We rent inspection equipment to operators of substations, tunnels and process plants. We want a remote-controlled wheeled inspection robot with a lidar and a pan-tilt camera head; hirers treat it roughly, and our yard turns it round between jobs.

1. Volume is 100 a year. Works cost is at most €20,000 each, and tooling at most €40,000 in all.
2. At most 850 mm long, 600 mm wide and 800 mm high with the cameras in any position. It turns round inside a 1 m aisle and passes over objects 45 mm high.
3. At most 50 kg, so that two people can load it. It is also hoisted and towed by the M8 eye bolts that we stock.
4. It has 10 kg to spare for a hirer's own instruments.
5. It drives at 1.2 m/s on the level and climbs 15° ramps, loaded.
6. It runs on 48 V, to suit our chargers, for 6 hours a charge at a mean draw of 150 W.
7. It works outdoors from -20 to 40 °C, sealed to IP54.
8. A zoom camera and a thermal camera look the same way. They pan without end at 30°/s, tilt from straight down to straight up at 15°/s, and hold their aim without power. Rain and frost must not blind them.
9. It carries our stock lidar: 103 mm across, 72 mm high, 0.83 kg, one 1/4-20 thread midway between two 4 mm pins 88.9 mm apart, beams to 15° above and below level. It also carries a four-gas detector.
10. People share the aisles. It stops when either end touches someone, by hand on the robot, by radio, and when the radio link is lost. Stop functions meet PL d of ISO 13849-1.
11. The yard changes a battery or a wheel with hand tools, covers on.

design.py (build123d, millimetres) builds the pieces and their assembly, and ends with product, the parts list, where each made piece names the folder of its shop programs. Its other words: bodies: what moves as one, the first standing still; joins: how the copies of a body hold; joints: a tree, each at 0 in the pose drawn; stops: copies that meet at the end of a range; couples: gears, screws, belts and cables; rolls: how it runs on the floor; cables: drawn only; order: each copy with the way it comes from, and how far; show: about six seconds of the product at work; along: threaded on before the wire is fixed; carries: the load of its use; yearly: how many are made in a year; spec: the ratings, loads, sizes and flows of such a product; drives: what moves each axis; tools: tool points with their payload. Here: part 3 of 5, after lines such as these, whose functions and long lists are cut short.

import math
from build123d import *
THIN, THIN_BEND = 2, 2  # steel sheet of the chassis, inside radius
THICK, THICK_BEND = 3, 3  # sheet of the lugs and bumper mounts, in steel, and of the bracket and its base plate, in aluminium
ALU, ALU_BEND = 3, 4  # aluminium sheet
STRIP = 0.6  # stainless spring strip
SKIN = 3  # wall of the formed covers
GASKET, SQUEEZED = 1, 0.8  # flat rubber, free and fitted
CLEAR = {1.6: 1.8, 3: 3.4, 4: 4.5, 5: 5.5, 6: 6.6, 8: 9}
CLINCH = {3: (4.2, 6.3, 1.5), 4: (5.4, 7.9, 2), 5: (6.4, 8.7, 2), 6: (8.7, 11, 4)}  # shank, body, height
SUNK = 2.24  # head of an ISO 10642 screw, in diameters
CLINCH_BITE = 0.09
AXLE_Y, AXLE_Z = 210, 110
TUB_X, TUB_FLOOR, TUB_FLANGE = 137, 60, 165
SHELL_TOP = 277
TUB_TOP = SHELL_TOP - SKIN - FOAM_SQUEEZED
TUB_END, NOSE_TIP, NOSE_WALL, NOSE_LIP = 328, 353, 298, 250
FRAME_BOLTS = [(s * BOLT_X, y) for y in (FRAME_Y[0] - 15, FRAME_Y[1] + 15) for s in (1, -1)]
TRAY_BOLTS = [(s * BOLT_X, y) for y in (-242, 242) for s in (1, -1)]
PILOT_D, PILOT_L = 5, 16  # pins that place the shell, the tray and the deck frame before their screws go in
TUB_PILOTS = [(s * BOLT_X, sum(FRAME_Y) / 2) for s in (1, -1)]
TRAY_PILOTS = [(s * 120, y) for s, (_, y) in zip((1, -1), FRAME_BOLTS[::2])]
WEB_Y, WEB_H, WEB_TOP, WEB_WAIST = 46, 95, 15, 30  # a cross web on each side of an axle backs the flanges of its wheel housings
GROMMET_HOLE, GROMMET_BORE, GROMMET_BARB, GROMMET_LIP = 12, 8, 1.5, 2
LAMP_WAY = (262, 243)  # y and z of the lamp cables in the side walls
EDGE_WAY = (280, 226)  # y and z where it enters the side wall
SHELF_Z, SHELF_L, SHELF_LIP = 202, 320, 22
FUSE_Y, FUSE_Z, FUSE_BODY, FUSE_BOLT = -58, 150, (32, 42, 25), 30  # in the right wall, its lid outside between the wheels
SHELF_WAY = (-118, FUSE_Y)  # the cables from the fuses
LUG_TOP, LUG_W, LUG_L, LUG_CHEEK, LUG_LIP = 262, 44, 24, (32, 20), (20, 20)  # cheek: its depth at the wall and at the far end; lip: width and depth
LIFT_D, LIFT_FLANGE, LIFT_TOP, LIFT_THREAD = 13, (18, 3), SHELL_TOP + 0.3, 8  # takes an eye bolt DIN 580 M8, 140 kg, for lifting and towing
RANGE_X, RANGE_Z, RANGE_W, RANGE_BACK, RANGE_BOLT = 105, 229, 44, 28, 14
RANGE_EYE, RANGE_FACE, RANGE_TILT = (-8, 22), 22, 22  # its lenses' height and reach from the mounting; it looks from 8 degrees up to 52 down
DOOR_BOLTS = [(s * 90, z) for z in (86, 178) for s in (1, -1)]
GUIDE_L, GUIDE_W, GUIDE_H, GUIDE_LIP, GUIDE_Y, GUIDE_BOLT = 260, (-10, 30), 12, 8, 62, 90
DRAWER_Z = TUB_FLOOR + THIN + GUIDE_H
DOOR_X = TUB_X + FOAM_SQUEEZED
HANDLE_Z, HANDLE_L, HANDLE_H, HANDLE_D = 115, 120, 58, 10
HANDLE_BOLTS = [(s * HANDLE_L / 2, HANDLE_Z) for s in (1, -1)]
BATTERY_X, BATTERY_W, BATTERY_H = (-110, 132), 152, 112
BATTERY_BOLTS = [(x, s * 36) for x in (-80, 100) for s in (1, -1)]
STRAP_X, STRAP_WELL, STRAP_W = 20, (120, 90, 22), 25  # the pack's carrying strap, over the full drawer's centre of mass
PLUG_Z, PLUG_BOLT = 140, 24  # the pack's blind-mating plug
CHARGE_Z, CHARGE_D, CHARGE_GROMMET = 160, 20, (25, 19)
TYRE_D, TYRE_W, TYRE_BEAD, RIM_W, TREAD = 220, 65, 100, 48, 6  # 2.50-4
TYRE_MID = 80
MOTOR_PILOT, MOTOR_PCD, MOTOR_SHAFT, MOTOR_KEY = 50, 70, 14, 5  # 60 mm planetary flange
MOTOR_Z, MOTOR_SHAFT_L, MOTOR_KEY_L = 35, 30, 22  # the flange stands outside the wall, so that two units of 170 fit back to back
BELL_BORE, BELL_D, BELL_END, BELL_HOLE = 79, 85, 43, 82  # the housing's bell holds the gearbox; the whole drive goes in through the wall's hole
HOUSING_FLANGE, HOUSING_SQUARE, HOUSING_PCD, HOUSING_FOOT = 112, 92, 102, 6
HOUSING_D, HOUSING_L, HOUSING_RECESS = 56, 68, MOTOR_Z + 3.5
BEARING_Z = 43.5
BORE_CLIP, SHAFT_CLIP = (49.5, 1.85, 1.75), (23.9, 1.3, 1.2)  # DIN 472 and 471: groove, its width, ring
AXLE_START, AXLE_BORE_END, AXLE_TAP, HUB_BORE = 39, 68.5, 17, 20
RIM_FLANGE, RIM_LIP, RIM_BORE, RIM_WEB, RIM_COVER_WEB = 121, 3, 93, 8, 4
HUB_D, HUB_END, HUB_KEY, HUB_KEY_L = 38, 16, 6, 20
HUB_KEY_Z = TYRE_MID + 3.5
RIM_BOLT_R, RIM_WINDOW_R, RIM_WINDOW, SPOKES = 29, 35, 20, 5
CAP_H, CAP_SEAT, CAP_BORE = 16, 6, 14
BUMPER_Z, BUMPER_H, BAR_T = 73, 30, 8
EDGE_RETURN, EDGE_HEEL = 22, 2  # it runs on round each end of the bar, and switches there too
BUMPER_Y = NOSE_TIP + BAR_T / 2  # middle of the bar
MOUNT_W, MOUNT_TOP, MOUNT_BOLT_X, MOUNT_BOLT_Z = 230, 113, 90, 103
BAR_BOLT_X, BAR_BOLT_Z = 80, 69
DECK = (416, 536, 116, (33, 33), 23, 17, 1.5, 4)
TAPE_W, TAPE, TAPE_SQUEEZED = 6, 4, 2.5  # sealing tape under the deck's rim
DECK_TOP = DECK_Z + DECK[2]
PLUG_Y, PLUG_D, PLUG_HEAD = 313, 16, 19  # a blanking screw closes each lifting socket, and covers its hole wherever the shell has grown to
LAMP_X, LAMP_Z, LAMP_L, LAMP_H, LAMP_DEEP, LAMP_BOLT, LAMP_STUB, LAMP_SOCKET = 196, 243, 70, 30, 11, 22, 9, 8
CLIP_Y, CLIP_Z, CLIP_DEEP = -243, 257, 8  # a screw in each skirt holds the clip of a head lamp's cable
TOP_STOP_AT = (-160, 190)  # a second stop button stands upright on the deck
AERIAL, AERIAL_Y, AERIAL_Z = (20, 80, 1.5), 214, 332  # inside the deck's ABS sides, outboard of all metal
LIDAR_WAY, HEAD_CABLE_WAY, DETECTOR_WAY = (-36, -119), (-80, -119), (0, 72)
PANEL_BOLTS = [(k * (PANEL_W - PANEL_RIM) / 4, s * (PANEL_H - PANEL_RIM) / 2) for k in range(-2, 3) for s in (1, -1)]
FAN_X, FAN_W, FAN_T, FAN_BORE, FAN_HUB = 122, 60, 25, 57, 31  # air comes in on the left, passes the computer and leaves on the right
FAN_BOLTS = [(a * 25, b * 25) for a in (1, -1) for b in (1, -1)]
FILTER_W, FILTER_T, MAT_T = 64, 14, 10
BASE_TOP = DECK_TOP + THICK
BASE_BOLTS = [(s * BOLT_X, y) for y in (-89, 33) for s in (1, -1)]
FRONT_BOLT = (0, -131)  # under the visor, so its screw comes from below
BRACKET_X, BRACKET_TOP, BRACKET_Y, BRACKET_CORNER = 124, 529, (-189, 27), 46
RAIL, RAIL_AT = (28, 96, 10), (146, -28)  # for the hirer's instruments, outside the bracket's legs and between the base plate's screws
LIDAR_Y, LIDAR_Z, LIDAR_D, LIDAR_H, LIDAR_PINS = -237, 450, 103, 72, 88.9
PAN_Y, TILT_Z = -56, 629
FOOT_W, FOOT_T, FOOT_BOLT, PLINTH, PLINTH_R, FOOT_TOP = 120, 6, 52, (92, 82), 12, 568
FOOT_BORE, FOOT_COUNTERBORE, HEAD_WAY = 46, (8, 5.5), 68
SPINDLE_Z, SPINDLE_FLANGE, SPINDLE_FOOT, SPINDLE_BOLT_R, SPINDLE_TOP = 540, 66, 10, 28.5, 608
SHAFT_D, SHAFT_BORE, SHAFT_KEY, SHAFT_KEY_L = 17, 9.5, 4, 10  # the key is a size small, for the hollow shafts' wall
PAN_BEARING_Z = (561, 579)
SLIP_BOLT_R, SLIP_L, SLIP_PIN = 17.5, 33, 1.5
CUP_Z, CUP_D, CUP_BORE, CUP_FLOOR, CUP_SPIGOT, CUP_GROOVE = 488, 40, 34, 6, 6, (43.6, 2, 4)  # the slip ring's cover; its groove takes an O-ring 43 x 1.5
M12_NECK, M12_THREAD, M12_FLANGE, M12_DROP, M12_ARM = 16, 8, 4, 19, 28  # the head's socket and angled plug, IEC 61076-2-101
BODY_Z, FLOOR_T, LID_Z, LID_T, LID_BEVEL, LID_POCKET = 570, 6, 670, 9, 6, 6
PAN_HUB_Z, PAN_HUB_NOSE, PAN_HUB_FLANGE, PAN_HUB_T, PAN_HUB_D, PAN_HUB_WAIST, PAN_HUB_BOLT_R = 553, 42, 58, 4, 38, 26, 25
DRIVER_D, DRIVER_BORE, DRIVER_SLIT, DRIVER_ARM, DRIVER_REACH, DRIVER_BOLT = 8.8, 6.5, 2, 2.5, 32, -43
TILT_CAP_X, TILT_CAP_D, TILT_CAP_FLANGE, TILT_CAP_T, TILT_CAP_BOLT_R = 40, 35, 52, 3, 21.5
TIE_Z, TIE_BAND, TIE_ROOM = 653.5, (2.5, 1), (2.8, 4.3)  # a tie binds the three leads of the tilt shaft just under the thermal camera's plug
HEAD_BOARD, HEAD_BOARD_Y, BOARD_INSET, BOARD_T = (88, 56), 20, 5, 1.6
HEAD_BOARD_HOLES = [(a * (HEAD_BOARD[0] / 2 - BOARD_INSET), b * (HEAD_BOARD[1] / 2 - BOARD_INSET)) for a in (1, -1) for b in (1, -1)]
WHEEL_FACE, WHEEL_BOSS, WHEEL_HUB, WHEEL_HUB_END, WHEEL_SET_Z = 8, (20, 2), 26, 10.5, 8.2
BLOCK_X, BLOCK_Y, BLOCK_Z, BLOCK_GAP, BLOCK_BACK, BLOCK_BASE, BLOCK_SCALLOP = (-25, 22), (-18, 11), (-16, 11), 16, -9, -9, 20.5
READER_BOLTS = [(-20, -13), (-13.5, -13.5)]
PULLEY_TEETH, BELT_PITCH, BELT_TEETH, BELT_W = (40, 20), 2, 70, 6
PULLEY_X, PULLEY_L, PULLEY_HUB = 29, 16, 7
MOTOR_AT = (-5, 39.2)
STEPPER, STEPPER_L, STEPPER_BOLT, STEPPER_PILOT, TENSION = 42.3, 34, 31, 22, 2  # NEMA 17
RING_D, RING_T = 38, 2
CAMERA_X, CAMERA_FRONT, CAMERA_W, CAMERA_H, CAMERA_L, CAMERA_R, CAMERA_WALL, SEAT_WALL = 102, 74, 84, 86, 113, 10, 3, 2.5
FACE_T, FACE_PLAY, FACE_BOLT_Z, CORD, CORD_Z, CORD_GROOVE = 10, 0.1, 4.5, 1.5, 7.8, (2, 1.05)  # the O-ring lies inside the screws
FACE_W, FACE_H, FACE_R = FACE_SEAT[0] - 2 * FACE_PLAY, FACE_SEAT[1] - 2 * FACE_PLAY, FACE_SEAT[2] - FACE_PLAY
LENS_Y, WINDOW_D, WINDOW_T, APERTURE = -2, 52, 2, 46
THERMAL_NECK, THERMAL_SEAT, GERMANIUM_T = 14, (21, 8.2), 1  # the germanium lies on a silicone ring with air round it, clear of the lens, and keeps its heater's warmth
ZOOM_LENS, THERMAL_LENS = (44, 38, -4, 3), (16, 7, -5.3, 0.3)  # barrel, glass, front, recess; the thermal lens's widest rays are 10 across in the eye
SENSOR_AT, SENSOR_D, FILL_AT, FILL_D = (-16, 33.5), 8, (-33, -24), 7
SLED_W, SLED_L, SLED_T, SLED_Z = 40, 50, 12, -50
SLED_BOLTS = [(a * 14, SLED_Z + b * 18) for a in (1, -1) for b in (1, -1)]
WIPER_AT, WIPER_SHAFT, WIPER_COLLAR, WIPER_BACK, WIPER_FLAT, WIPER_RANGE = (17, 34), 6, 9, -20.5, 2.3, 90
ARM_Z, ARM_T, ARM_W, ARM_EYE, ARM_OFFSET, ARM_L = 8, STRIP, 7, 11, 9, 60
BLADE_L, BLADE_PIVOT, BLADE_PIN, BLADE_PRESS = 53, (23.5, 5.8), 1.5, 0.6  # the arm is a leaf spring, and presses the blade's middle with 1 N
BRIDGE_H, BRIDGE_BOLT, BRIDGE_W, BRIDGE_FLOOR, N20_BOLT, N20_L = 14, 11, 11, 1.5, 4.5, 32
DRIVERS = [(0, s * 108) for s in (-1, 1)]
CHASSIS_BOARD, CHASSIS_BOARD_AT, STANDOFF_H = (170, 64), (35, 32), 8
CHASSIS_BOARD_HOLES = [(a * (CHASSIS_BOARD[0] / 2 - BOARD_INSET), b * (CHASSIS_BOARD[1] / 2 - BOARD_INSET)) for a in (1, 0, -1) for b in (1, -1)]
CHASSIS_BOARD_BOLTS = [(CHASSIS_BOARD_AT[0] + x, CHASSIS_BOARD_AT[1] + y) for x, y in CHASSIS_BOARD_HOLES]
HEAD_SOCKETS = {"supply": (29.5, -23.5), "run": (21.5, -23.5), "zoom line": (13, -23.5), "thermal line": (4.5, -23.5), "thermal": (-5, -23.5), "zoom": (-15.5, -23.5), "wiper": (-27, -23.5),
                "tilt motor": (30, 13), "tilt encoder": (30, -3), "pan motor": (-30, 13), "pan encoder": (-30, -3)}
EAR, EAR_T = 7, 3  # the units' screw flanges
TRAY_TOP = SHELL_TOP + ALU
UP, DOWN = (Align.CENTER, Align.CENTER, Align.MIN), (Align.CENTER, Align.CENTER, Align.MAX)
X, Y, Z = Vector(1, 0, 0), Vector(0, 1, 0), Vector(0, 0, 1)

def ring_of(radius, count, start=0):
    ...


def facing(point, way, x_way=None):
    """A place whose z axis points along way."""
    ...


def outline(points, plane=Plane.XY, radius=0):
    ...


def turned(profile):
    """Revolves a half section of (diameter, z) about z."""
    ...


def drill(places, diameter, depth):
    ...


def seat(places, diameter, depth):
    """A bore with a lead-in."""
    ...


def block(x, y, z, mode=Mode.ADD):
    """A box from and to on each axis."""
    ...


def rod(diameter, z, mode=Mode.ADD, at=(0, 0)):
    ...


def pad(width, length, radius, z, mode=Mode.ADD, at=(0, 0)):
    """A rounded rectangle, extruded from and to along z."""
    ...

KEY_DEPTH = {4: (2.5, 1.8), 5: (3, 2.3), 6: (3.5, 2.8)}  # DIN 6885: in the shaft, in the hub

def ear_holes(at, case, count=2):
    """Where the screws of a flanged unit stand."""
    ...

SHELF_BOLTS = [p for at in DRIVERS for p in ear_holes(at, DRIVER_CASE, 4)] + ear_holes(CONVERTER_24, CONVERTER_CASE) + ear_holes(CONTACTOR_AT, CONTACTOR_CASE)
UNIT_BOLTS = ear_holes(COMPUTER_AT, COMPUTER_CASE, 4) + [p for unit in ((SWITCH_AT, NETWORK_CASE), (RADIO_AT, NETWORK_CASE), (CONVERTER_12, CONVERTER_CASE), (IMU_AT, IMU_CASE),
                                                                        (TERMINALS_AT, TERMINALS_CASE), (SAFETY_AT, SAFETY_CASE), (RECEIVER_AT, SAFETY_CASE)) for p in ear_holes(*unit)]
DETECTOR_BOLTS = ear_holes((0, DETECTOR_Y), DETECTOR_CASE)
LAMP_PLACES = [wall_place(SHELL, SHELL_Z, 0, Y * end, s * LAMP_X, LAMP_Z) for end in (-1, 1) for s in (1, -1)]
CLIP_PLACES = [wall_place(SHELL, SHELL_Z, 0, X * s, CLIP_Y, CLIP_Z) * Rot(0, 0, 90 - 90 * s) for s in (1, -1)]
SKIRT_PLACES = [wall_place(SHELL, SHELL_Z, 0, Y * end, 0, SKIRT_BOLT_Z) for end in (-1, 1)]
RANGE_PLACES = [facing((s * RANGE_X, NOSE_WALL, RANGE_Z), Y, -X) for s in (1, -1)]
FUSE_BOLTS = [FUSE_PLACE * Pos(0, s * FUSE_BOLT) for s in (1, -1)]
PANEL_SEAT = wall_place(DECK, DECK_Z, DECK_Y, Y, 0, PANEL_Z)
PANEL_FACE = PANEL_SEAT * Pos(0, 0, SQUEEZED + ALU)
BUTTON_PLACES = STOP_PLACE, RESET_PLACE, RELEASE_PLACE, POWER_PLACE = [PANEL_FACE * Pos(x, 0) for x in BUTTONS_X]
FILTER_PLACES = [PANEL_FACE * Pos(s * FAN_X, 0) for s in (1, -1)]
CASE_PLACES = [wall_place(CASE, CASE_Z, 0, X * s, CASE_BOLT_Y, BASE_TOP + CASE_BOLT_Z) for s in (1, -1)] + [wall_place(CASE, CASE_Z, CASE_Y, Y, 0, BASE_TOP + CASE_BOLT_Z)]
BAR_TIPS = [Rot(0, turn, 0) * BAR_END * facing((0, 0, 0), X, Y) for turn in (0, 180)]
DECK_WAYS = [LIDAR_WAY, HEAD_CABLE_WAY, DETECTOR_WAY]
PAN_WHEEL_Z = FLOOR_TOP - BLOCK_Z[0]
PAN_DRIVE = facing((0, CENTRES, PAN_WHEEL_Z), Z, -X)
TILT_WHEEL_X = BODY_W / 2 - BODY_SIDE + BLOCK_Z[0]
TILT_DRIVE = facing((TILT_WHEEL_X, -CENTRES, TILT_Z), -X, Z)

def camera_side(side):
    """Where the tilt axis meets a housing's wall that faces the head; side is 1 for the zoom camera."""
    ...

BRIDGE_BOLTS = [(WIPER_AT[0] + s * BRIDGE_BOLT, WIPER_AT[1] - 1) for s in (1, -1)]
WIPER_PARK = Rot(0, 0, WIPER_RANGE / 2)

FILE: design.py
def make_wiper_arm():
    with BuildPart() as arm:
        with BuildSketch():
            Circle(ARM_EYE / 2)
            SlotCenterPoint((ARM_OFFSET / 2, -ARM_OFFSET / 4), (ARM_OFFSET, -ARM_OFFSET / 2), ARM_W)
            SlotCenterPoint((ARM_OFFSET, -(ARM_L + ARM_OFFSET / 2) / 2), (ARM_OFFSET, -ARM_L), ARM_W)
            with Locations((ARM_OFFSET, -ARM_L)):
                Circle(4.5)
                Circle(CLEAR[3] / 2, mode=Mode.SUBTRACT)
            with BuildSketch(mode=Mode.SUBTRACT):
                Circle(WIPER_SHAFT / 2 + 0.05)
                Rectangle(2 * WIPER_FLAT + 0.1, ARM_EYE, mode=Mode.INTERSECT)
        extrude(amount=ARM_T)
    return arm.part


def make_wiper_bridge():
    back = -FACE_T - BRIDGE_H
    stop = [tuple((WIPER_PARK * Pos(1.5, -r)).position)[:2] for r in (WIPER_COLLAR / 2 + 0.3, BRIDGE_W)]
    half = [(7, BRIDGE_W), (7, stop[0][1]), *stop]
    with BuildPart() as bridge:
        pad(2 * BRIDGE_BOLT + 7, BRIDGE_W, 2, (back, -FACE_T), at=(0, -0.5))
        extrude(outline(half + [(-x, y) for x, y in half[::-1]], Plane.XY.offset(back + BRIDGE_FLOOR)), BRIDGE_H, dir=Z, mode=Mode.SUBTRACT)
        drill([(0, 0, -FACE_T)], 4.3, BRIDGE_H)
        drill([(s * N20_BOLT, 0, -FACE_T) for s in (1, -1)], CLEAR[1.6], BRIDGE_H)
        drill([(x - WIPER_AT[0], y - WIPER_AT[1], -FACE_T) for x, y in BRIDGE_BOLTS], CLEAR[3], BRIDGE_H)
    return bridge.part


# ======== Circuit boards
def bare_board(size, holes):
    with BuildPart() as board:
        pad(*size, 2, (0, BOARD_T))
        drill([(*p, BOARD_T) for p in holes], 3.2, BOARD_T)
    return board.part


def make_head_board():
    return bare_board(HEAD_BOARD, HEAD_BOARD_HOLES)


def make_chassis_board():
    return bare_board(CHASSIS_BOARD, CHASSIS_BOARD_HOLES)


# ======== Standard parts
HEX_KEY = {1.6: 1.5, 3: 2.5, 4: 3, 5: 4, 6: 5, 6.35: 4.8, 8: 6}
CAP_HEAD = {1.6: 3, 3: 5.5, 4: 7, 5: 8.5, 6.35: 9.5, 8: 13}
BUTTON_HEAD = {3: (5.7, 1.65), 4: (7.6, 2.2), 5: (9.5, 2.75), 6: (10.5, 3.3)}


def screw_body(size, length, head, socket):
    """head runs from the shank's top round to the axis."""
    with BuildPart() as screw:
        turned([(0, -length), (0.78 * size, -length), (size, 0.11 * size - length), *head])
        with BuildSketch(Plane.XY.offset(head[-1][1])):
            RegularPolygon(socket / 2, 6, major_radius=False)
        extrude(amount=-0.42 * size, mode=Mode.SUBTRACT)
    return screw.part


def make_cap_screw(size, length):  # ISO 4762
    d = CAP_HEAD[size]
    return screw_body(size, length, [(size, 0), (d, 0), (d, 0.9 * size), (d - 0.17 * size, size), (0, size)], HEX_KEY[size])


def make_button_screw(size, length):  # ISO 7380
    d, h = BUTTON_HEAD[size]
    return screw_body(size, length, [(size, 0), (d, 0), (d, 0.15 * h), (0.9 * d, 0.42 * h), (0.7 * d, 0.76 * h), (0.45 * d, h), (0, h)], 0.62 * size)


def make_sunk_screw(size, length):  # ISO 10642
    return screw_body(size, length, [(size, (1 - SUNK) * size / 2), (SUNK * size, 0), (0, 0)], 0.64 * size)


def make_set_screw(size, length):  # ISO 4026
    return screw_body(size, length, [(size, 0), (0, 0)], size / 2)


def make_ring(bore, outside, height):
    with BuildPart() as ring:
        turned([(bore, 0), (outside, 0), (outside, height), (bore, height)])
    return ring.part


def make_clinch_nut(size):
    shank, body, height = CLINCH[size]
    with BuildPart() as nut:
        turned([(size, -0.9), (shank, -0.9), (shank, 0), (body, 0), (body, height), (size, height)])
    return nut.part


def make_blind_nut():
    shank = CLINCH[5][0] + CLINCH_BITE
    with BuildPart() as nut:
        turned([(5, -0.9), (shank, -0.9), (shank, 0), (9.5, 0), (9.5, 2), (7, 2.5), (7, 5), (5, 6), (0, 6), (0, 4.8), (5, 4.8)])
    return nut.part


def make_unit_nut():  # ISO 4032 M3
    with BuildPart() as nut:
        with BuildSketch():
            RegularPolygon(5.5 / 2, 6, major_radius=False)
            Circle(1.5, mode=Mode.SUBTRACT)
        extrude(amount=2.4)
    return nut.part


def make_pin(diameter, length, point, both=False):
    """A dowel, or a stud whose flush head is left out"""
    tip = diameter - 2 * point
    with BuildPart() as pin:
        turned([(0, 0), *([(tip, 0), (diameter, point)] if both else [(diameter, 0)]), (diameter, length - point), (tip, length), (0, length)])
    return pin.part


def make_pilot_pin():
    d = PILOT_D + CLINCH_BITE
    with BuildPart() as pin:
        turned([(0, 0), (d, 0), (d, THIN), (PILOT_D, THIN), (PILOT_D, PILOT_L - 3), (PILOT_D - 3, PILOT_L), (0, PILOT_L)])
    return pin.part


def race(bearing):
    return round(bearing[0] + 0.32 * (bearing[1] - bearing[0]), 1)


def make_inner_ring(bearing):
    bore, _, width = bearing
    d = race(bearing)
    with BuildPart() as ring:
        turned([(bore + 0.6, 0), (d, 0), (d, 0.3 * width), (d - 1.2, 0.3 * width), (d - 1.2, 0.7 * width), (d, 0.7 * width), (d, width), (bore + 0.6, width), (bore, width - 0.3), (bore, 0.3)])
    return ring.part


def make_outer_ring(bearing):
    """With both seals, and its balls as a rib in the inner ring's groove"""
    bore, outside, width = bearing
    gap, land, low, high = race(bearing) + 0.4, outside - 0.34 * (outside - bore), 0.3 * width + 0.02, 0.7 * width - 0.02
    with BuildPart() as ring:
        turned([(gap, 0.2), (land, 0.2), (land, 0), (outside - 0.6, 0), (outside, 0.3), (outside, width - 0.3), (outside - 0.6, width), (land, width), (land, width - 0.2), (gap, width - 0.2),
                (gap, high), (gap - 1.2, high), (gap - 1.2, low), (gap, low)])
    return ring.part


def make_shaft_seal(sizes):
    """The air side lies on z = 0."""
    shaft, outside, w = sizes
    wall = outside - 0.26 * (outside - shaft)
    with BuildPart() as seal:
        turned([(outside - 1, 0), (outside, 0.1 * w), (outside, 0.9 * w), (outside - 1, w), (wall, w), (wall, 0.28 * w), (shaft + 0.6 * w, 0.28 * w), (shaft + 0.6 * w, 0.95 * w),
                (shaft + 0.46 * w, 0.95 * w), (shaft, 0.72 * w), (shaft + 0.41 * w, 0.28 * w), (shaft + 0.44 * w, 0)])
    return seal.part


def make_circlip(groove, width, lug, thickness):
    """width and lug stand outward of the groove on a shaft, and are negative in a bore."""
    r = groove / 2
    with BuildPart() as clip:
        with BuildSketch():
            Circle(max(r, r + width))
            Circle(min(r, r + width), mode=Mode.SUBTRACT)
            eyes = [(Rot(0, 0, s * math.degrees(0.9 * abs(lug) / r)) * Pos(r + 0.55 * lug, 0)) for s in (1, -1)]
            with Locations(*eyes):
                Circle(0.45 * abs(lug))
                Circle(0.2 * abs(lug), mode=Mode.SUBTRACT)
            with Locations((r, 0)):
                Rectangle(3 * abs(lug), 0.8 * abs(lug), mode=Mode.SUBTRACT)
        extrude(amount=thickness)
    return clip.part


def make_key(width, length):  # DIN 6885 A, square
    with BuildPart() as key:
        with BuildSketch():
            SlotOverall(length, width)
        extrude(amount=width)
    return key.part


def make_lock_nut():  # KM3, M17 x 1
    with BuildPart() as nut:
        turned([(SHAFT_D, 0), (25, 0), (28, 1), (28, 5), (SHAFT_D, 5)])
        with PolarLocations(14, 4):
            Box(4, 4, 12, mode=Mode.SUBTRACT)
    return nut.part


def make_o_ring(bore, cord):
    with BuildPart() as ring:
        Torus((bore + cord) / 2, cord / 2)
    return ring.part


def make_face_seal():
    """An O-ring 92 x 1.5, as it lies in a faceplate's groove."""
    less = CORD_GROOVE[1] - CORD / 2
    with BuildSketch() as track:
        RectangleRounded(FACE_W - 2 * less, FACE_H - 2 * less, FACE_R - less)
    with BuildPart() as seal:
        with BuildSketch(Plane.XZ):
            with Locations((FACE_W / 2 - less, 0)):
                Circle(CORD / 2)
        sweep(path=track.sketch.wire())
    return seal.part


def make_grommet(panel, hole=GROMMET_HOLE, bore=GROMMET_BORE, cable=0, lip=GROMMET_LIP):
    """A sealing grommet is slit, so that it goes round a finished lead, and its skin hugs the cable."""
    d = hole + 2 * GROMMET_LIP
    with BuildPart() as grommet:
        turned([(bore, lip), (d - lip, lip), (d, lip / 2), (d, 0), (hole, 0), (hole, -panel - 0.2), (hole + GROMMET_BARB, -panel - 0.2), (hole - 1, -panel - lip), (bore, -panel - lip)])
        if cable:
            turned([(cable, 0), (bore, 0), (bore, lip), (cable, lip / 2)])
    return grommet.part


def make_deck_seal():
    width, length, _, (corner, _) = DECK[:4]
    with BuildPart() as tape:
        pad(width, length, corner, (0, TAPE))
        pad(width - 2 * TAPE_W, length - 2 * TAPE_W, corner - TAPE_W, (0, TAPE), Mode.SUBTRACT)
    return tape.part


def make_handle():
    x, top = HANDLE_L / 2, HANDLE_H - HANDLE_D / 2
    with BuildLine() as bow:
        FilletPolyline((-x, 0, 0), (-x, 0, top), (x, 0, top), (x, 0, 0), radius=10)
    with BuildPart() as handle:
        with BuildSketch():
            with Locations((-x, 0)):
                Circle(HANDLE_D / 2)
        sweep(path=bow.wire())
        drill([facing((s * x, 0, 0), -Z) for s in (1, -1)], 5, 10)
    return handle.part


def make_hole_plug():
    with BuildPart() as plug:
        turned([(0, 1.5), (PLUG_HEAD - 2, 1.5), (PLUG_HEAD, 0.5), (PLUG_HEAD, 0), (LIFT_THREAD, 0), (LIFT_THREAD, -7), (LIFT_THREAD - 2, -8), (0, -8)])
        with BuildSketch(Plane.XY.offset(1.5)):
            RegularPolygon(2, 6, major_radius=False)
        extrude(amount=-3, mode=Mode.SUBTRACT)
    return plug.part


# ======== Bought units of the chassis
def make_tyre():
    middle, tall = (TYRE_D + TYRE_BEAD) / 4, (TYRE_D - TYRE_BEAD) / 4
    r = 0.94 * tall
    with BuildPart() as tyre:
        with BuildSketch(Plane.XZ):
            with Locations((middle, 0)):
                RectangleRounded(2 * tall, TYRE_W, r)
            with Locations((TYRE_BEAD / 2 + 8, 0)):
                Rectangle(16, RIM_W)
                Rectangle(20, RIM_W - 20, mode=Mode.SUBTRACT)
            with Locations((middle, 0)):
                RectangleRounded(2 * (tall - TREAD), TYRE_W - 1.4 * TREAD, 0.94 * (tall - TREAD), mode=Mode.SUBTRACT)
            with Locations(*[(TYRE_BEAD / 2 + 4, s * RIM_W) for s in (1, -1)]):
                Rectangle(16, RIM_W, mode=Mode.SUBTRACT)
            for s in (1, -1):
                for turn in (7, 25, 43):  # tread grooves
                    with Locations(Pos(TYRE_D / 2 - r, s * (TYRE_W / 2 - r)) * Rot(0, 0, s * turn) * Pos(r, 0)):
                        Rectangle(0.7 * TREAD, 2.5, mode=Mode.SUBTRACT)
        revolve(axis=Axis.Z)
    return tyre.part


def make_inner_tube():
    middle, tall, wide = (TYRE_D + TYRE_BEAD) / 4, (TYRE_D - TYRE_BEAD) / 4 - TREAD - 0.4, TYRE_W / 2 - 0.7 * TREAD - 0.4
    with BuildPart() as tube:
        with Locations(facing((36, 0, 9), X)):  # bent valve
            Cylinder(3.9, 25, align=UP)
        rod(8, (4.5, 31), at=(39.5, 0))
        for less, mode in ((0, Mode.ADD), (2, Mode.SUBTRACT)):
            with BuildSketch(Plane.XZ):
                with Locations((middle, 0)):
                    RectangleRounded(2 * (tall - less), 2 * (wide - less), 0.94 * tall - less)
            revolve(axis=Axis.Z, mode=mode)
    return tube.part


GEARMOTOR = [MOTOR_Z - length for length in (0, 65, 140, 159, 170)]  # flange, and where gearbox, motor, brake and encoder end
BRAKE_MID = GEARMOTOR[3] + 7


def make_wheel_gearbox():
    face, end = GEARMOTOR[:2]
    with BuildPart() as gearbox:
        block((-30, 30), (-30, 30), (face - 12, face))
        rod(BELL_BORE - 1, (face - 12, face), Mode.INTERSECT)
        rod(60, (end, face))
        rod(MOTOR_PILOT - 0.02, (face, face + 3))
        rod(17.2, (face - 20, face + 3), Mode.SUBTRACT)
        drill([(*p, face) for p in ring_of(MOTOR_PCD / 2, 4, 45)], 5, 12)
    return gearbox.part


def make_gearbox_shaft():
    face, d, end = MOTOR_Z, MOTOR_SHAFT - 0.02, MOTOR_Z + MOTOR_SHAFT_L
    with BuildPart() as shaft:
        turned([(0, face - 19.8), (17, face - 19.8), (17, face + 3.2), (d, face + 3.2), (d, end - 0.5), (d - 1, end), (0, end)])
        with BuildSketch(Plane(facing((0, 0, end - 2 - MOTOR_KEY_L / 2), X, Z))):
            SlotOverall(MOTOR_KEY_L, MOTOR_KEY - 0.02)
        extrude(amount=MOTOR_SHAFT / 2 + MOTOR_KEY - KEY_DEPTH[MOTOR_KEY][0])
    return shaft.part


def make_wheel_motor():
    with BuildPart() as motor:
        pad(62, 62, 12, GEARMOTOR[1:3])
        block((-9, 9), (30, 39), (GEARMOTOR[2] + 6, GEARMOTOR[2] + 24))  # plug of phases, Hall sensors and encoder
    return motor.part


def make_wheel_brake():
    with BuildPart() as brake:
        turned([(0, GEARMOTOR[2]), (56, GEARMOTOR[2]), (56, GEARMOTOR[2] - 3), (48, GEARMOTOR[2] - 3), (48, GEARMOTOR[2] - 6), (56, GEARMOTOR[2] - 6), (56, GEARMOTOR[3]), (0, GEARMOTOR[3])])
        with Locations(facing((0, 0, BRAKE_MID), X)):  # latching hand release, reached through the battery hatch
            Cylinder(2.5, 34, align=UP)
        with Locations(facing((33, 0, BRAKE_MID), X)):
            Cylinder(6, 6, align=UP)
    return brake.part


def make_wheel_encoder():
    with BuildPart() as encoder:
        turned([(0, GEARMOTOR[3]), (44, GEARMOTOR[3]), (44, GEARMOTOR[4] + 2), (40, GEARMOTOR[4]), (0, GEARMOTOR[4])])
    return encoder.part


BATTERY_Z = DRAWER_Z + THIN


def make_battery():
    with BuildPart() as battery:
        pad(BATTERY_X[1] - BATTERY_X[0], BATTERY_W, 6, (BATTERY_Z, BATTERY_Z + BATTERY_H), at=(sum(BATTERY_X) / 2, 0))
        with Locations(facing((BATTERY_X[1], 0, CHARGE_Z), X)):  # charging socket under its cap
            Cylinder(CHARGE_D / 2, 14, align=UP)
        block((BATTERY_X[0], BATTERY_X[0] + 9), (-15.5, 15.5), (PLUG_Z - 7.5, PLUG_Z + 7.5), Mode.SUBTRACT)
        (length, width, deep), top = STRAP_WELL, BATTERY_Z + BATTERY_H
        pad(length, width, 10, (top - deep, top), Mode.SUBTRACT, (STRAP_X, 0))
        block((STRAP_X - length / 2, STRAP_X + length / 2), (-STRAP_W / 2, STRAP_W / 2), (top - 3, top - 1))
        drill([facing((*p, BATTERY_Z), -Z) for p in BATTERY_BOLTS], 4, 8)
    return battery.part


def make_battery_plug():
    wall = THIN - TUB_X
    with BuildPart() as plug:
        block((wall, BATTERY_X[0]), (-18, 18), (PLUG_Z - 12, PLUG_Z + 12))
        block((wall, wall + 9), (-PLUG_BOLT - 6, PLUG_BOLT + 6), (PLUG_Z - 7, PLUG_Z + 7))
        block((BATTERY_X[0], BATTERY_X[0] + 8), (-15, 15), (PLUG_Z - 7, PLUG_Z + 7))
        drill([facing((wall, s * PLUG_BOLT, PLUG_Z), -X) for s in (1, -1)], 4, 9)
    return plug.part

def make_fuse_block():
    width, height, deep = FUSE_BODY
    with BuildPart() as holder:
        pad(width, height, 3, (-deep, 0))
        pad(width + 12, 2 * FUSE_BOLT + 12, 6, (0, EAR_T))
        pad(width + 4, height + 4, 5, (EAR_T, 22))  # lid
        chamfer(holder.edges().group_by(Axis.Z)[-1] + holder.edges().group_by(Axis.Z)[0], 1)
        drill([(0, s * FUSE_BOLT, EAR_T) for s in (1, -1)], CLEAR[4], EAR_T)
    return holder.part


def make_fan():
    """Its rotor is drawn as part of it, with flat blades"""
    with BuildPart() as fan:
        pad(FAN_W, FAN_W, 4, (-FAN_T, 0))
        rod(FAN_BORE, (-FAN_T, 0), Mode.SUBTRACT)
        rod(FAN_HUB, (-FAN_T, -1))
        with PolarLocations(0, 3), Locations((FAN_W / 4, 0, -FAN_T)):  # struts
            Box(FAN_BORE / 2, 3, 3, align=UP)
        with PolarLocations(0, 7), Locations(Pos(FAN_BORE / 2 - 9.5, 0, -11) * Rot(50, 0, 0)):
            Box(14, 18, 1.2)
        drill([(*p, 0) for p in FAN_BOLTS], 4.3, FAN_T)
    return fan.part


def make_filter():
    """A louvred cover over the mat; its y axis points down."""
    with BuildPart() as cover:
        pad(FILTER_W, FILTER_W, 5, (0, FILTER_T))
        chamfer(cover.edges().group_by(Axis.Z)[-1], 1.5)
        rod(FAN_BORE, (0, MAT_T), Mode.SUBTRACT)
        for y in range(-21, 22, 7):
            with Locations(Pos(0, y, (MAT_T + FILTER_T) / 2) * Rot(-45, 0, 0)):
                Box(50 if abs(y) < 20 else 38, 3.6, 10, mode=Mode.SUBTRACT)
        drill([facing((*p, 0), -Z) for p in FAN_BOLTS], 4, 9)
    return cover.part


def make_cable_clip():
    with BuildPart() as clip:
        block((-5, 5), (LAMP_Z - CLIP_Z - 4, 3.5), (-SKIN - CLIP_DEEP, -SKIN))
        drill([facing((5, LAMP_Z - CLIP_Z, -SKIN - CLIP_DEEP / 2), X)], 4.5, 10)
        block((-5, 5), (LAMP_Z - CLIP_Z - 1.6, LAMP_Z - CLIP_Z + 1.6), (-SKIN - CLIP_DEEP, -SKIN - CLIP_DEEP / 2), Mode.SUBTRACT)
        drill([(0, 0, -SKIN)], 3, CLIP_DEEP)
    return clip.part


SOCKET_H = 5


def make_unit(case, count=2, screw=3, fins=0):
    """A cased unit with screw flanges and a row of keyed sockets along its top."""
    length, width, height = case
    with BuildPart() as unit:
        pad(length + 2 * EAR + 10, width, 3, (0, EAR_T))
        pad(length, width, 3, (0, height))
        block((3 - length / 2, length / 2 - 3), (-6, 6), (height, height + SOCKET_H))
        if fins:
            with Locations(*[(0, s * (12 + 7 * k), height) for k in range(fins) for s in (1, -1)]):
                Box(length, 3.5, 12, mode=Mode.SUBTRACT)
        drill([(*p, EAR_T) for p in ear_holes((0, 0), case, count)], CLEAR[screw], EAR_T)
    return unit.part


def make_lamp():
    with BuildPart() as lamp:
        with BuildSketch():
            SlotOverall(LAMP_L, LAMP_H)
        extrude(amount=LAMP_DEEP)
        fillet(lamp.edges().group_by(Axis.Z)[-1], 6)
        rod(LAMP_STUB, (-SKIN - LAMP_SOCKET, 0))  # M8 socket
        drill([facing((s * LAMP_BOLT, 0, 0), -Z) for s in (1, -1)], 4, 7)
    return lamp.part


def make_range_sensor():
    """Its y axis points up; a seal under it closes the wall's holes."""
    eye = Pos(0, *RANGE_EYE) * Rot(RANGE_TILT, 0, 0)
    face = [tuple((eye * Pos(0, s * RANGE_FACE / 2)).position)[1:] for s in (1, -1)]
    with BuildPart() as sensor:
        extrude(outline([(-RANGE_BACK / 2, 0), (RANGE_BACK / 2, 0), *face], Plane.YZ), RANGE_W / 2, both=True)
        drill([eye * Pos(s * RANGE_W / 5, 0) for s in (1, -1)], 10, 0.5)  # emitter and lens
        rod(LAMP_STUB, (-THIN - LAMP_SOCKET, 0))  # M8 socket
        drill([facing((s * RANGE_BOLT, 0, 0), -Z) for s in (1, -1)], 4, 7)
    return sensor.part


def make_aerial():
    with BuildPart() as aerial:
        pad(*AERIAL[:2], 2, (-AERIAL[2], 0))
        rod(6, (-5, 0))  # where the coax leaves
    return aerial.part


STOP_STEM, STOP_TRAVEL = 18, 5


def make_button_body(collar, stem=0):
    """For a 22 mm panel hole, IEC 60947-5-1."""
    with BuildPart() as body:
        turned([(0, collar), (27, collar), (29.5, collar - 1), (29.5, 0), (22, 0), (22, -14), (0, -14)])
        block((-8, 8), (-6.5, 6.5), (-44, -14))
        if stem:
            drill([(0, 0, collar)], stem + 0.3, STOP_TRAVEL + 1)
    return body.part


def make_stop_head():
    with BuildPart() as head:
        turned([(0, 10.2), (STOP_STEM, 10.2), (STOP_STEM, 20), (38, 22), (40, 25), (40, 33), (34, 37.5), (18, 39), (0, 39)])
    return head.part


def make_lidar_base():
    with BuildPart() as base:
        turned([(0, 0), (LIDAR_D - 4, 0), (LIDAR_D, 2), (LIDAR_D, 19), (0, 19)])
        for s in (1, -1):
            rod(4, (-2.5, 0), at=(s * LIDAR_PINS / 2, 0))
        with Locations(facing((0, LIDAR_D / 2 - 2, 10), Y)):
            Cylinder(5, 10, align=UP)
        drill([facing((0, 0, 0), -Z)], 6.35, 9)  # 1/4-20 UNC
    return base.part


def make_lidar_window():
    with BuildPart() as window:
        rod(LIDAR_D - 3, (19, 57))
    return window.part


def make_lidar_top():
    with BuildPart() as top:
        turned([(0, 57), (LIDAR_D, 57), (LIDAR_D, LIDAR_H - 2), (LIDAR_D - 4, LIDAR_H), (0, LIDAR_H)])
    return top.part


# ======== Bought units of the head
def make_slip_ring():
    with BuildPart() as capsule:
        turned([(0, -SLIP_L), (22, -SLIP_L), (22, -2.5), (44, -2.5), (44, 0), (6.2, 0), (6.2, -20), (0, -20)])
        drill([(*p, 0) for p in ring_of(SLIP_BOLT_R, 3)], CLEAR[3], 2.5)
    return capsule.part


def make_slip_ring_rotor():
    with BuildPart() as rotor:
        turned([(0, -19.9), (6, -19.9), (6, 9.5), (5, 10), (0, 10)])
        with Locations(facing((0, 0, 7), Y)):
            Cylinder(SLIP_PIN / 2, DRIVER_D / 2, align=UP)
    return rotor.part


def make_head_socket():
    with BuildPart() as body:
        with BuildSketch():
            RegularPolygon(10, 6, major_radius=False)
        extrude(amount=-M12_FLANGE)
        rod(M12_NECK, (0, M12_THREAD))
        seat([facing((0, 0, -M12_FLANGE), -Z)], 12, 9)
    return body.part


def make_head_plug():
    """Its coupling ring is drawn as part of it"""
    with BuildPart() as plug:
        turned([(0, 7), (11, 7), (12, 6.5), (12, 0), (15, 0), (15, -10), (13, -10), (13, -M12_DROP - 4), (9, -M12_DROP - 6), (0, -M12_DROP - 6)])
        with Locations(facing((0, 0, -M12_DROP), X)):
            Cone(5.5, 4.5, M12_ARM, align=UP)
    return plug.part


def make_cable_tie():
    (width, t), (x, y) = TIE_BAND, TIE_ROOM
    with BuildPart() as tie:
        pad(x + 2 * t, y + 2 * t, t, (0, width))
        block((x / 2 + t / 2, x / 2 + 4), (-2, 2), (-1, width + 1))  # its head
        block((-x / 2, x / 2), (-y / 2, y / 2), (0, width), Mode.SUBTRACT)
    return tie.part


def make_stepper():
    with BuildPart() as motor:
        Box(STEPPER, STEPPER, STEPPER_L, align=DOWN)
        chamfer(motor.edges().filter_by(Axis.Z), 4.5)
        rod(STEPPER_PILOT, (0, 2))
        block((-7, 7), (-3, 3), (-STEPPER_L - 3, -STEPPER_L))  # four-way socket
        drill([(0, 0, 2)], 5.2, 22)
        drill([(a * STEPPER_BOLT / 2, b * STEPPER_BOLT / 2, 0) for a in (1, -1) for b in (1, -1)], 3, 4.5)
    return motor.part


def make_d_shaft(diameter, z, flat):
    with BuildPart() as shaft:
        rod(diameter, z)
        block((diameter / 2 - 0.5, diameter), (-diameter, diameter), (z[1] - flat, z[1]), Mode.SUBTRACT)
    return shaft.part


BELT_LAND = 0.254  # GT2: the pitch line lies so far outside the pulley


def pitch_radius(teeth):
    return teeth * BELT_PITCH / (2 * math.pi)


def make_pulley(teeth, bore, hub, flange, screw):
    r = pitch_radius(teeth) - BELT_LAND
    groove = ((r, -0.68), (r - 0.75, -0.42), (r - 0.75, 0.42), (r, 0.68))
    rim = [(u * math.cos(a), u * math.sin(a)) for k in range(teeth) for u, v in groove for a in [2 * math.pi * k / teeth + v / r]]
    with BuildPart() as pulley:
        rod(hub, (0, PULLEY_HUB))
        rod(flange, (PULLEY_HUB, PULLEY_HUB + 1))
        rod(flange, (PULLEY_L - 1, PULLEY_L))
        rod(bore + 2, (0, PULLEY_L))
        drill([facing(way * hub / 2 + Z * PULLEY_HUB / 2, way) for way in (X, Y)], screw, hub / 2)
        extrude(outline(rim, Plane.XY.offset(PULLEY_HUB + 1)), PULLEY_L - PULLEY_HUB - 2, dir=Z)
        rod(bore, (0, PULLEY_L), Mode.SUBTRACT)
    return pulley.part


BELT_SPAN, BELT_TURN = math.hypot(*MOTOR_AT), math.atan2(MOTOR_AT[1], MOTOR_AT[0])
BIG_R, SMALL_R = (pitch_radius(n) for n in PULLEY_TEETH)
BELT_SLOPE = math.asin((BIG_R - SMALL_R) / BELT_SPAN)
BELT_RUN = BELT_SPAN * math.cos(BELT_SLOPE)
BELT_START = BIG_R * (math.pi / 2 - BELT_SLOPE + BELT_TURN) % BELT_PITCH  # the first tooth
ROTOR_TURN = math.degrees(BELT_TURN + math.pi / 2 - BELT_SLOPE - (BELT_START - BELT_RUN) / SMALL_R) % (360 / PULLEY_TEETH[1])


def belt_point(s, out):
    """The point s along the pitch line from where it leaves the large pulley, and out from it."""
    wrap = SMALL_R * (math.pi - 2 * BELT_SLOPE)
    s %= 2 * BELT_RUN + wrap + BIG_R * (math.pi + 2 * BELT_SLOPE)
    top = math.pi / 2 - BELT_SLOPE
    if s < BELT_RUN:
        centre, radius, angle, along = 0, BIG_R, top, s
    elif s < BELT_RUN + wrap:
        centre, radius, angle, along = BELT_SPAN, SMALL_R, top - (s - BELT_RUN) / SMALL_R, 0
    elif s < 2 * BELT_RUN + wrap:
        centre, radius, angle, along = BELT_SPAN, SMALL_R, -top, s - BELT_RUN - wrap
    else:
        centre, radius, angle, along = 0, BIG_R, -top - (s - 2 * BELT_RUN - wrap) / BIG_R, 0
    return centre + (radius + out) * math.cos(angle) + along * math.sin(angle), (radius + out) * math.sin(angle) - along * math.cos(angle)


def make_belt():
    tooth = ((-0.6, -BELT_LAND), (-0.3, -0.92), (0.3, -0.92), (0.6, -BELT_LAND))
    with BuildPart() as belt:
        with BuildSketch():
            Circle(BIG_R + 0.4)
            with Locations((BELT_SPAN, 0)):
                Circle(SMALL_R + 0.4)
            ends = [belt_point(s, 0.4) for s in (0, BELT_RUN)]
            Polygon(*[(x, -y) for x, y in ends], *ends[::-1], align=None)
        extrude(amount=BELT_W / 2, both=True)
        inside = [belt_point(BELT_START + k * BELT_PITCH + u, v) for k in range(BELT_TEETH) for u, v in tooth]
        extrude(outline(inside, Plane.XY.offset(-BELT_W)), 2 * BELT_W, dir=Z, mode=Mode.SUBTRACT)
    return belt.part


READER_EYE, READER_PLUG = (-13.4, 15.9), (-20.5, 0)


def make_ring_reader():
    top = BLOCK_Z[1]
    with BuildPart() as reader:
        with BuildSketch(Plane.XY.offset(top)):
            Polygon((-24, -17.5), (-9.5, -17.5), (-9.5, -9.5), (-17, -9.5), (-17, 11), (-24, 11), align=None)
            SlotCenterPoint(((READER_EYE[0] - 20) / 2, (READER_EYE[1] + 9) / 2), READER_EYE, 5)
        extrude(amount=BOARD_T)
        rod(4.6, (WHEEL_FACE / 2 + RING_T + 0.5, top), at=READER_EYE)
        pad(5, 9, 0.5, (top, top + 4), at=READER_PLUG)
        drill([(*p, top + BOARD_T) for p in READER_BOLTS], 3.2, BOARD_T)
    return reader.part


CAMERA_FOOT = SLED_T + CAMERA_WALL - CAMERA_H / 2
CAMERA_PLUG_Z = -93


def camera_module(side, width, top, front, lens):
    barrel, glass, reach, recess = lens
    with BuildPart() as camera:
        block((-width / 2, width / 2), (CAMERA_FOOT, top), (-98, front))
        chamfer(camera.edges().filter_by(Axis.Z).group_by(Axis.Y)[-1], 5)
        rod(barrel, (front, reach), at=(0, LENS_Y))
        rod(glass, (reach - recess, reach), Mode.SUBTRACT, (0, LENS_Y))
        block((-side * 20, -side * 31), (-7, 7), (CAMERA_PLUG_Z - 5, CAMERA_PLUG_Z))  # socket for power and video
        drill([facing((x, CAMERA_FOOT, z), -Y) for x, z in SLED_BOLTS], 3, 7)
    return camera.part


def make_zoom_camera():
    return camera_module(1, 48, 25, -14, ZOOM_LENS)


def make_thermal_camera():
    return camera_module(-1, 44, 20, -26, THERMAL_LENS)


def make_disc(diameter, thickness):
    with BuildPart() as disc:
        rod(diameter, (-thickness, 0))
    return disc.part


def make_pad(sizes):
    with BuildPart() as self_adhesive:
        pad(*sizes[:2], 2, (-sizes[2], 0))
    return self_adhesive.part


def make_light_sensor():
    with BuildPart() as sensor:
        turned([(0, 1.2), (4, 1.2), (5, 2.5), (9.5, 2.5), (11, 1), (11, 0), (SENSOR_D - 0.05, 0), (SENSOR_D - 0.05, -15), (0, -15)])
    return sensor.part


def make_fill_lamp():
    with BuildPart() as lamp:
        turned([(0, 1.6), (4, 1.4), (7.6, 0.6), (8, 0), (FILL_D - 0.05, 0), (FILL_D - 0.05, -15), (0, -15)])
    return lamp.part


def make_wiper_motor():  # N20
    with BuildPart() as motor:
        rod(12, (-24, -9))
        block((-6, 6), (-5, 5), (-24, 0), Mode.INTERSECT)
        block((-6, 6), (-5, 5), (-9, 0))
        block((-6, 6), (-5, 5), (-N20_L, -24))  # encoder and plug
        rod(4, (0, 0.8))
        drill([(0, 0, 0.8)], 3.1, 8)
        drill([(s * N20_BOLT, 0, 0) for s in (1, -1)], 1.6, 2)
    return motor.part


BLADE_AXIS = facing((0, *BLADE_PIVOT), X)


def make_wiper_blade():
    """Its lip is drawn free, into the window; its back runs higher than the daylight sensor."""
    (y, z), half = BLADE_PIVOT, [(1.5, 4), (1.5, 2.8), (0.9, 2.8), (0.3, -BLADE_PRESS)]
    with BuildPart() as blade:
        extrude(outline(half + [(-u, v) for u, v in half[::-1]], Plane.XZ.offset(-y)), BLADE_L / 2, both=True)
        block((-1.4, 1.4), (y - 2, y + 2), (3, z + 1.5))
        with Locations(BLADE_AXIS):
            Cylinder(BLADE_PIN / 2 + 0.03, 3, mode=Mode.SUBTRACT)
    return blade.part


def make_blade_holder():
    """It reaches back from the arm's tip to the pin on which the blade rocks; two cheeks keep it in line with the arm."""
    y, x, low = BLADE_PIVOT[0], ARM_W / 2, 4.5
    with BuildPart() as holder:
        block((-3, 3), (-3, 4), (low, ARM_Z))
        block((-x - 1, x + 1), (y - 5, y + 5), (low, ARM_Z + ARM_T))
        block((-x - 0.15, x + 0.15), (y - 5, y + 5), (ARM_Z - 0.5, ARM_Z + ARM_T), Mode.SUBTRACT)
        block((-3, 3), (0, y), (low, ARM_Z - 0.5))
        block((-1.5, 1.5), (y - 2.5, y + 2.5), (low, ARM_Z), Mode.SUBTRACT)
        with Locations(BLADE_AXIS):
            Cylinder(BLADE_PIN / 2, 4)
        drill([(0, 0, ARM_Z)], 3, ARM_Z - low)
    return holder.part


# ======== Where the copies stand
HERE, FLIP = Location(), Rot(180, 0, 0)
ENDS = [Rot(0, 0, 180), HERE]  # front, rear
CORNERS = {"front left": (1, -1), "front right": (-1, -1), "rear left": (1, 1), "rear right": (-1, 1)}
WHEELS = [facing((a * TUB_X, b * AXLE_Y, AXLE_Z), X * a, Y * a) for a, b in CORNERS.values()]
BRAKES = [w * Rot(0, 0, 90 + 90 * a * b) for w, (a, b) in zip(WHEELS, CORNERS.values())]
RIMS = [w * Pos(0, 0, TYRE_MID) for w in WHEELS]
BARS = [e * Pos(0, BUMPER_Y, BUMPER_Z) for e in ENDS]
RANGES = [e * p for e in ENDS for p in RANGE_PLACES]
DOOR = facing((DOOR_X, 0, 0), X, Y)
HEAD = Pos(0, PAN_Y)
DRIVES = [HEAD * PAN_DRIVE, HEAD * TILT_DRIVE]
ALONG_WORM = facing((0, 0, 0), X, Y)
WORMS = [d * ALONG_WORM * Rot(0, 0, turn) for d, turn in zip(DRIVES, (0, 180))]
STEPPERS = [d * Pos(BLOCK_X[1], *MOTOR_AT) * ALONG_WORM for d in DRIVES]
ROTORS = [s * Rot(0, 0, ROTOR_TURN) for s in STEPPERS]
SMALL_PULLEYS = [r * Pos(0, 0, PULLEY_X - BLOCK_X[1]) for r in ROTORS]
WORM_WHEELS = [HEAD * Pos(0, 0, PAN_WHEEL_Z) * Rot(0, 0, 90), HEAD * facing((TILT_WHEEL_X, 0, TILT_Z), -X, Z)]
TILT_SHAFT = HEAD * facing((0, 0, TILT_Z), X, Z)
TILT_CAPS = [HEAD * facing((s * TILT_CAP_X, 0, TILT_Z), X * s, Y) for s in (1, -1)]
CAMERAS = ZOOM, THERMAL = [HEAD * Pos(s * CAMERA_X, -CAMERA_FRONT, TILT_Z) * Rot(90, 0, 0) for s in (1, -1)]
BACKS = [c * Pos(0, 0, -CAMERA_L) * Rot(0, 180, 0) for c in CAMERAS]
GERMANIUM = THERMAL * Pos(0, LENS_Y, THERMAL_SEAT[1] - FACE_T - GASKET)
SIDE_HUBS = [c * camera_side(s) * Pos(0, 0, -CAMERA_WALL) * FLIP for c, s in zip(CAMERAS, (1, -1))]
WIPER = ZOOM * Pos(*WIPER_AT)
N20 = WIPER * Pos(0, 0, -FACE_T - BRIDGE_H)
BLADE = WIPER * Pos(ARM_OFFSET, -ARM_L)
HEAD_PLUG = HEAD * facing((0, 0, CUP_Z - M12_FLANGE), Z, (HEAD_CABLE_WAY[0], HEAD_CABLE_WAY[1] - PAN_Y, 0))
TIE_AT = (1 - HEAD_SOCKETS["thermal"][0], HEAD_BOARD_Y + HEAD_SOCKETS["thermal"][1], TIE_Z)
LIDAR = Pos(0, LIDAR_Y, LIDAR_Z)
PLATES = [d * Pos(BLOCK_X[1], 0, 0) * ALONG_WORM for d in DRIVES]


def each(frames, *places):
    return [f * p for f in frames for p in places]


def above(points, z):
    return [Pos(*p, z) for p in points]


def below(points, z):
    return [Pos(*p, z) * FLIP for p in points]


def keyed(diameter, key, z):
    return facing((diameter / 2 - KEY_DEPTH[key][0], 0, z), X, Z)


FOOT_BOLTS = [(a * FOOT_BOLT, PAN_Y + b * FOOT_BOLT) for a in (1, -1) for b in (1, -1)]
GUIDE_BOLTS = [(a * GUIDE_BOLT, b * GUIDE_Y) for b in (1, -1) for a in (1, -1)]
AT = {
    "Nose": ENDS,
    "Cross web": [Pos(0, a * AXLE_Y + b * WEB_Y, TUB_FLOOR + THIN) * Rot(90, 0, 0) for a in (-1, 1) for b in (-1, 1)],
    "Pilot pin": above(TUB_PILOTS, TUB_TOP - THIN) + above(TRAY_PILOTS, SHELL_TOP),
    "Fuse nut": each(FUSE_BOLTS, Pos(0, 0, -THIN) * FLIP),
    "Fuse screw": each(FUSE_BOLTS, Pos(0, 0, EAR_T)),
    "Shelf nut": below(SHELF_BOLTS, SHELF_Z - THIN),
    "Tub nut": [facing((TUB_X - THIN, y, z), -X) for y, z in DOOR_BOLTS],
    "Nose nut": each(ENDS, *[facing((s * MOUNT_BOLT_X, TUB_END - THIN, MOUNT_BOLT_Z), -Y) for s in (1, -1)]),
    "Tub grommet": [facing((a * TUB_X, b * LAMP_WAY[0], LAMP_WAY[1]), X * a) for a, b in CORNERS.values()] + each(ENDS, facing((-TUB_X, *EDGE_WAY), -X)),
    "Housing nut": each(WHEELS, *below(ring_of(HOUSING_PCD / 2, 4, 45), -THIN)),
    "Lifting socket": each(ENDS, Pos(0, PLUG_Y, LUG_TOP - THICK)),
    "Hole plug": each(ENDS, Pos(0, PLUG_Y, LIFT_TOP)),
    "Range screw": each(RANGES, *below([(s * RANGE_BOLT, 0) for s in (1, -1)], -THIN)),
    "Drawer guide": each(ENDS[::-1], Pos(0, GUIDE_Y, TUB_FLOOR + THIN)),
    "Guide screw": below(GUIDE_BOLTS, TUB_FLOOR),
    "Plug screw": [facing((-TUB_X, s * PLUG_BOLT, PLUG_Z), -X) for s in (1, -1)],
    "Battery screw": below(BATTERY_BOLTS[:2], DRAWER_Z - STRIP) + below(BATTERY_BOLTS[2:], DRAWER_Z),
    "Door screw": [DOOR * p for p in above(DOOR_BOLTS, THIN)],
    "Door spacer": each([DOOR], *below(DOOR_BOLTS, 0)),
    "Handle screw": each([DOOR], *below(HANDLE_BOLTS, 0)),
    "Door grommet": [DOOR * Pos(0, CHARGE_Z, THIN)],
    "Wheel bearing": each(WHEELS, Pos(0, 0, BEARING_Z)),
    "Axle circlip": each(WHEELS, Pos(0, 0, BEARING_Z - SHAFT_CLIP[2])),
    "Housing circlip": each(WHEELS, Pos(0, 0, BEARING_Z - BORE_CLIP[2])),
    "Axle seal": each(WHEELS, Pos(0, 0, HOUSING_L) * FLIP),
    "Gearbox screw": each(WHEELS, *above(ring_of(MOTOR_PCD / 2, 4, 45), BELL_END)),
    "Housing screw": each(WHEELS, *above(ring_of(HOUSING_PCD / 2, 4, 45), HOUSING_FOOT)),
    "Hub key": each(WHEELS, keyed(HUB_BORE, HUB_KEY, HUB_KEY_Z)),
    "Rim screw": each(RIMS, *above(ring_of(RIM_BOLT_R, SPOKES, 180 / SPOKES), RIM_COVER_WEB)),
    "Hub cap": each(RIMS, Pos(0, 0, HUB_END)),
    "Hub screw": each(RIMS, Pos(0, 0, HUB_END + CAP_SEAT)),
    "Bumper cap": each(BARS, *[tip * Pos(0, 0, EDGE_RETURN) for tip in BAR_TIPS]),
    "Bar screw": each(ENDS, *[facing((s * BAR_BOLT_X, NOSE_TIP - THICK, BAR_BOLT_Z), -Y) for s in (1, -1)]),
    "Mount screw": each(ENDS, *[facing((s * MOUNT_BOLT_X, TUB_END + THICK, MOUNT_BOLT_Z), Y) for s in (1, -1)]),
    "Motor driver": above(DRIVERS, SHELF_Z),
    "Shelf screw": above(SHELF_BOLTS, SHELF_Z + EAR_T),
    "Board standoff": above(CHASSIS_BOARD_BOLTS, SHELF_Z - THIN),
    "Chassis board screw": above(CHASSIS_BOARD_BOLTS, SHELF_Z - THIN + STANDOFF_H + BOARD_T),
    "Lamp screw": each(LAMP_PLACES, *[Pos(s * LAMP_BOLT, 0, -SKIN) * FLIP for s in (1, -1)]),
    "Clip screw": CLIP_PLACES,
    "Skirt screw": SKIRT_PLACES,
    "Unit stud": above(UNIT_BOLTS, SHELL_TOP),
    "Unit nut": above(UNIT_BOLTS, TRAY_TOP + EAR_T),
    "Shell spacer": above(FRAME_BOLTS + TRAY_BOLTS, TUB_TOP),
    "Tray nut": below(TRAY_BOLTS, TUB_TOP - THIN),
    "Tray screw": above(TRAY_BOLTS, TRAY_TOP),
    "Frame screw": below(FRAME_BOLTS, TUB_TOP - THIN),
    "Frame nut": below(BASE_BOLTS, DECK_TOP - SKIN - ALU) + above(FRAME_BOLTS, TRAY_TOP + ALU),
    "Deck spacer": above([*BASE_BOLTS, FRONT_BOLT], DECK_TOP - SKIN),
    "Base screw": above(BASE_BOLTS, BASE_TOP) + below([FRONT_BOLT], DECK_TOP - SKIN - ALU),
    "Panel nut": each([PANEL_SEAT], *below(PANEL_BOLTS, -SKIN - ALU)),
    "Panel screw": each([PANEL_FACE], *above(PANEL_BOLTS, 0)),
    "Button nut": each(BUTTON_PLACES, Pos(0, 0, -ALU) * FLIP) + below([TOP_STOP_AT], DECK_TOP - SKIN),
    "Fan screw": each(FILTER_PLACES[:1], *below(FAN_BOLTS, -ALU - FAN_T)),
    "Filter screw": each(FILTER_PLACES[1:], *below(FAN_BOLTS, -ALU)),
    "Detector stud": above(DETECTOR_BOLTS, DECK_TOP),
    "Detector nut": above(DETECTOR_BOLTS, BASE_TOP + EAR_T),
    "Case screw": CASE_PLACES,
    "Deck grommet": above(DECK_WAYS, DECK_TOP),
    "Shelf grommet": [Pos(*SHELF_WAY, SHELF_Z)],
    "Bracket nut": below(FOOT_BOLTS, BRACKET_TOP - THICK),
    "Mount rail": above([(s * RAIL_AT[0], RAIL_AT[1]) for s in (1, -1)], BASE_TOP),
    "Foot screw": above(FOOT_BOLTS, BRACKET_TOP + FOOT_T),
    "Spindle screw": each([HEAD], *below(ring_of(SPINDLE_BOLT_R, 4, 45), BRACKET_TOP + FOOT_COUNTERBORE[1])),
    "Slip ring screw": each([HEAD], *below(ring_of(SLIP_BOLT_R, 3, 90), SPINDLE_Z - 2.5)),
    "Cover screw": each([HEAD], *below(ring_of(SPINDLE_BOLT_R, 4), BRACKET_TOP - THICK)),
    "Head bearing": [HEAD * Pos(0, 0, z) for z in PAN_BEARING_Z] + TILT_CAPS,
    "Pan hub screw": each([HEAD], *below(ring_of(PAN_HUB_BOLT_R, 4, 45), BODY_Z - PAN_HUB_T)),
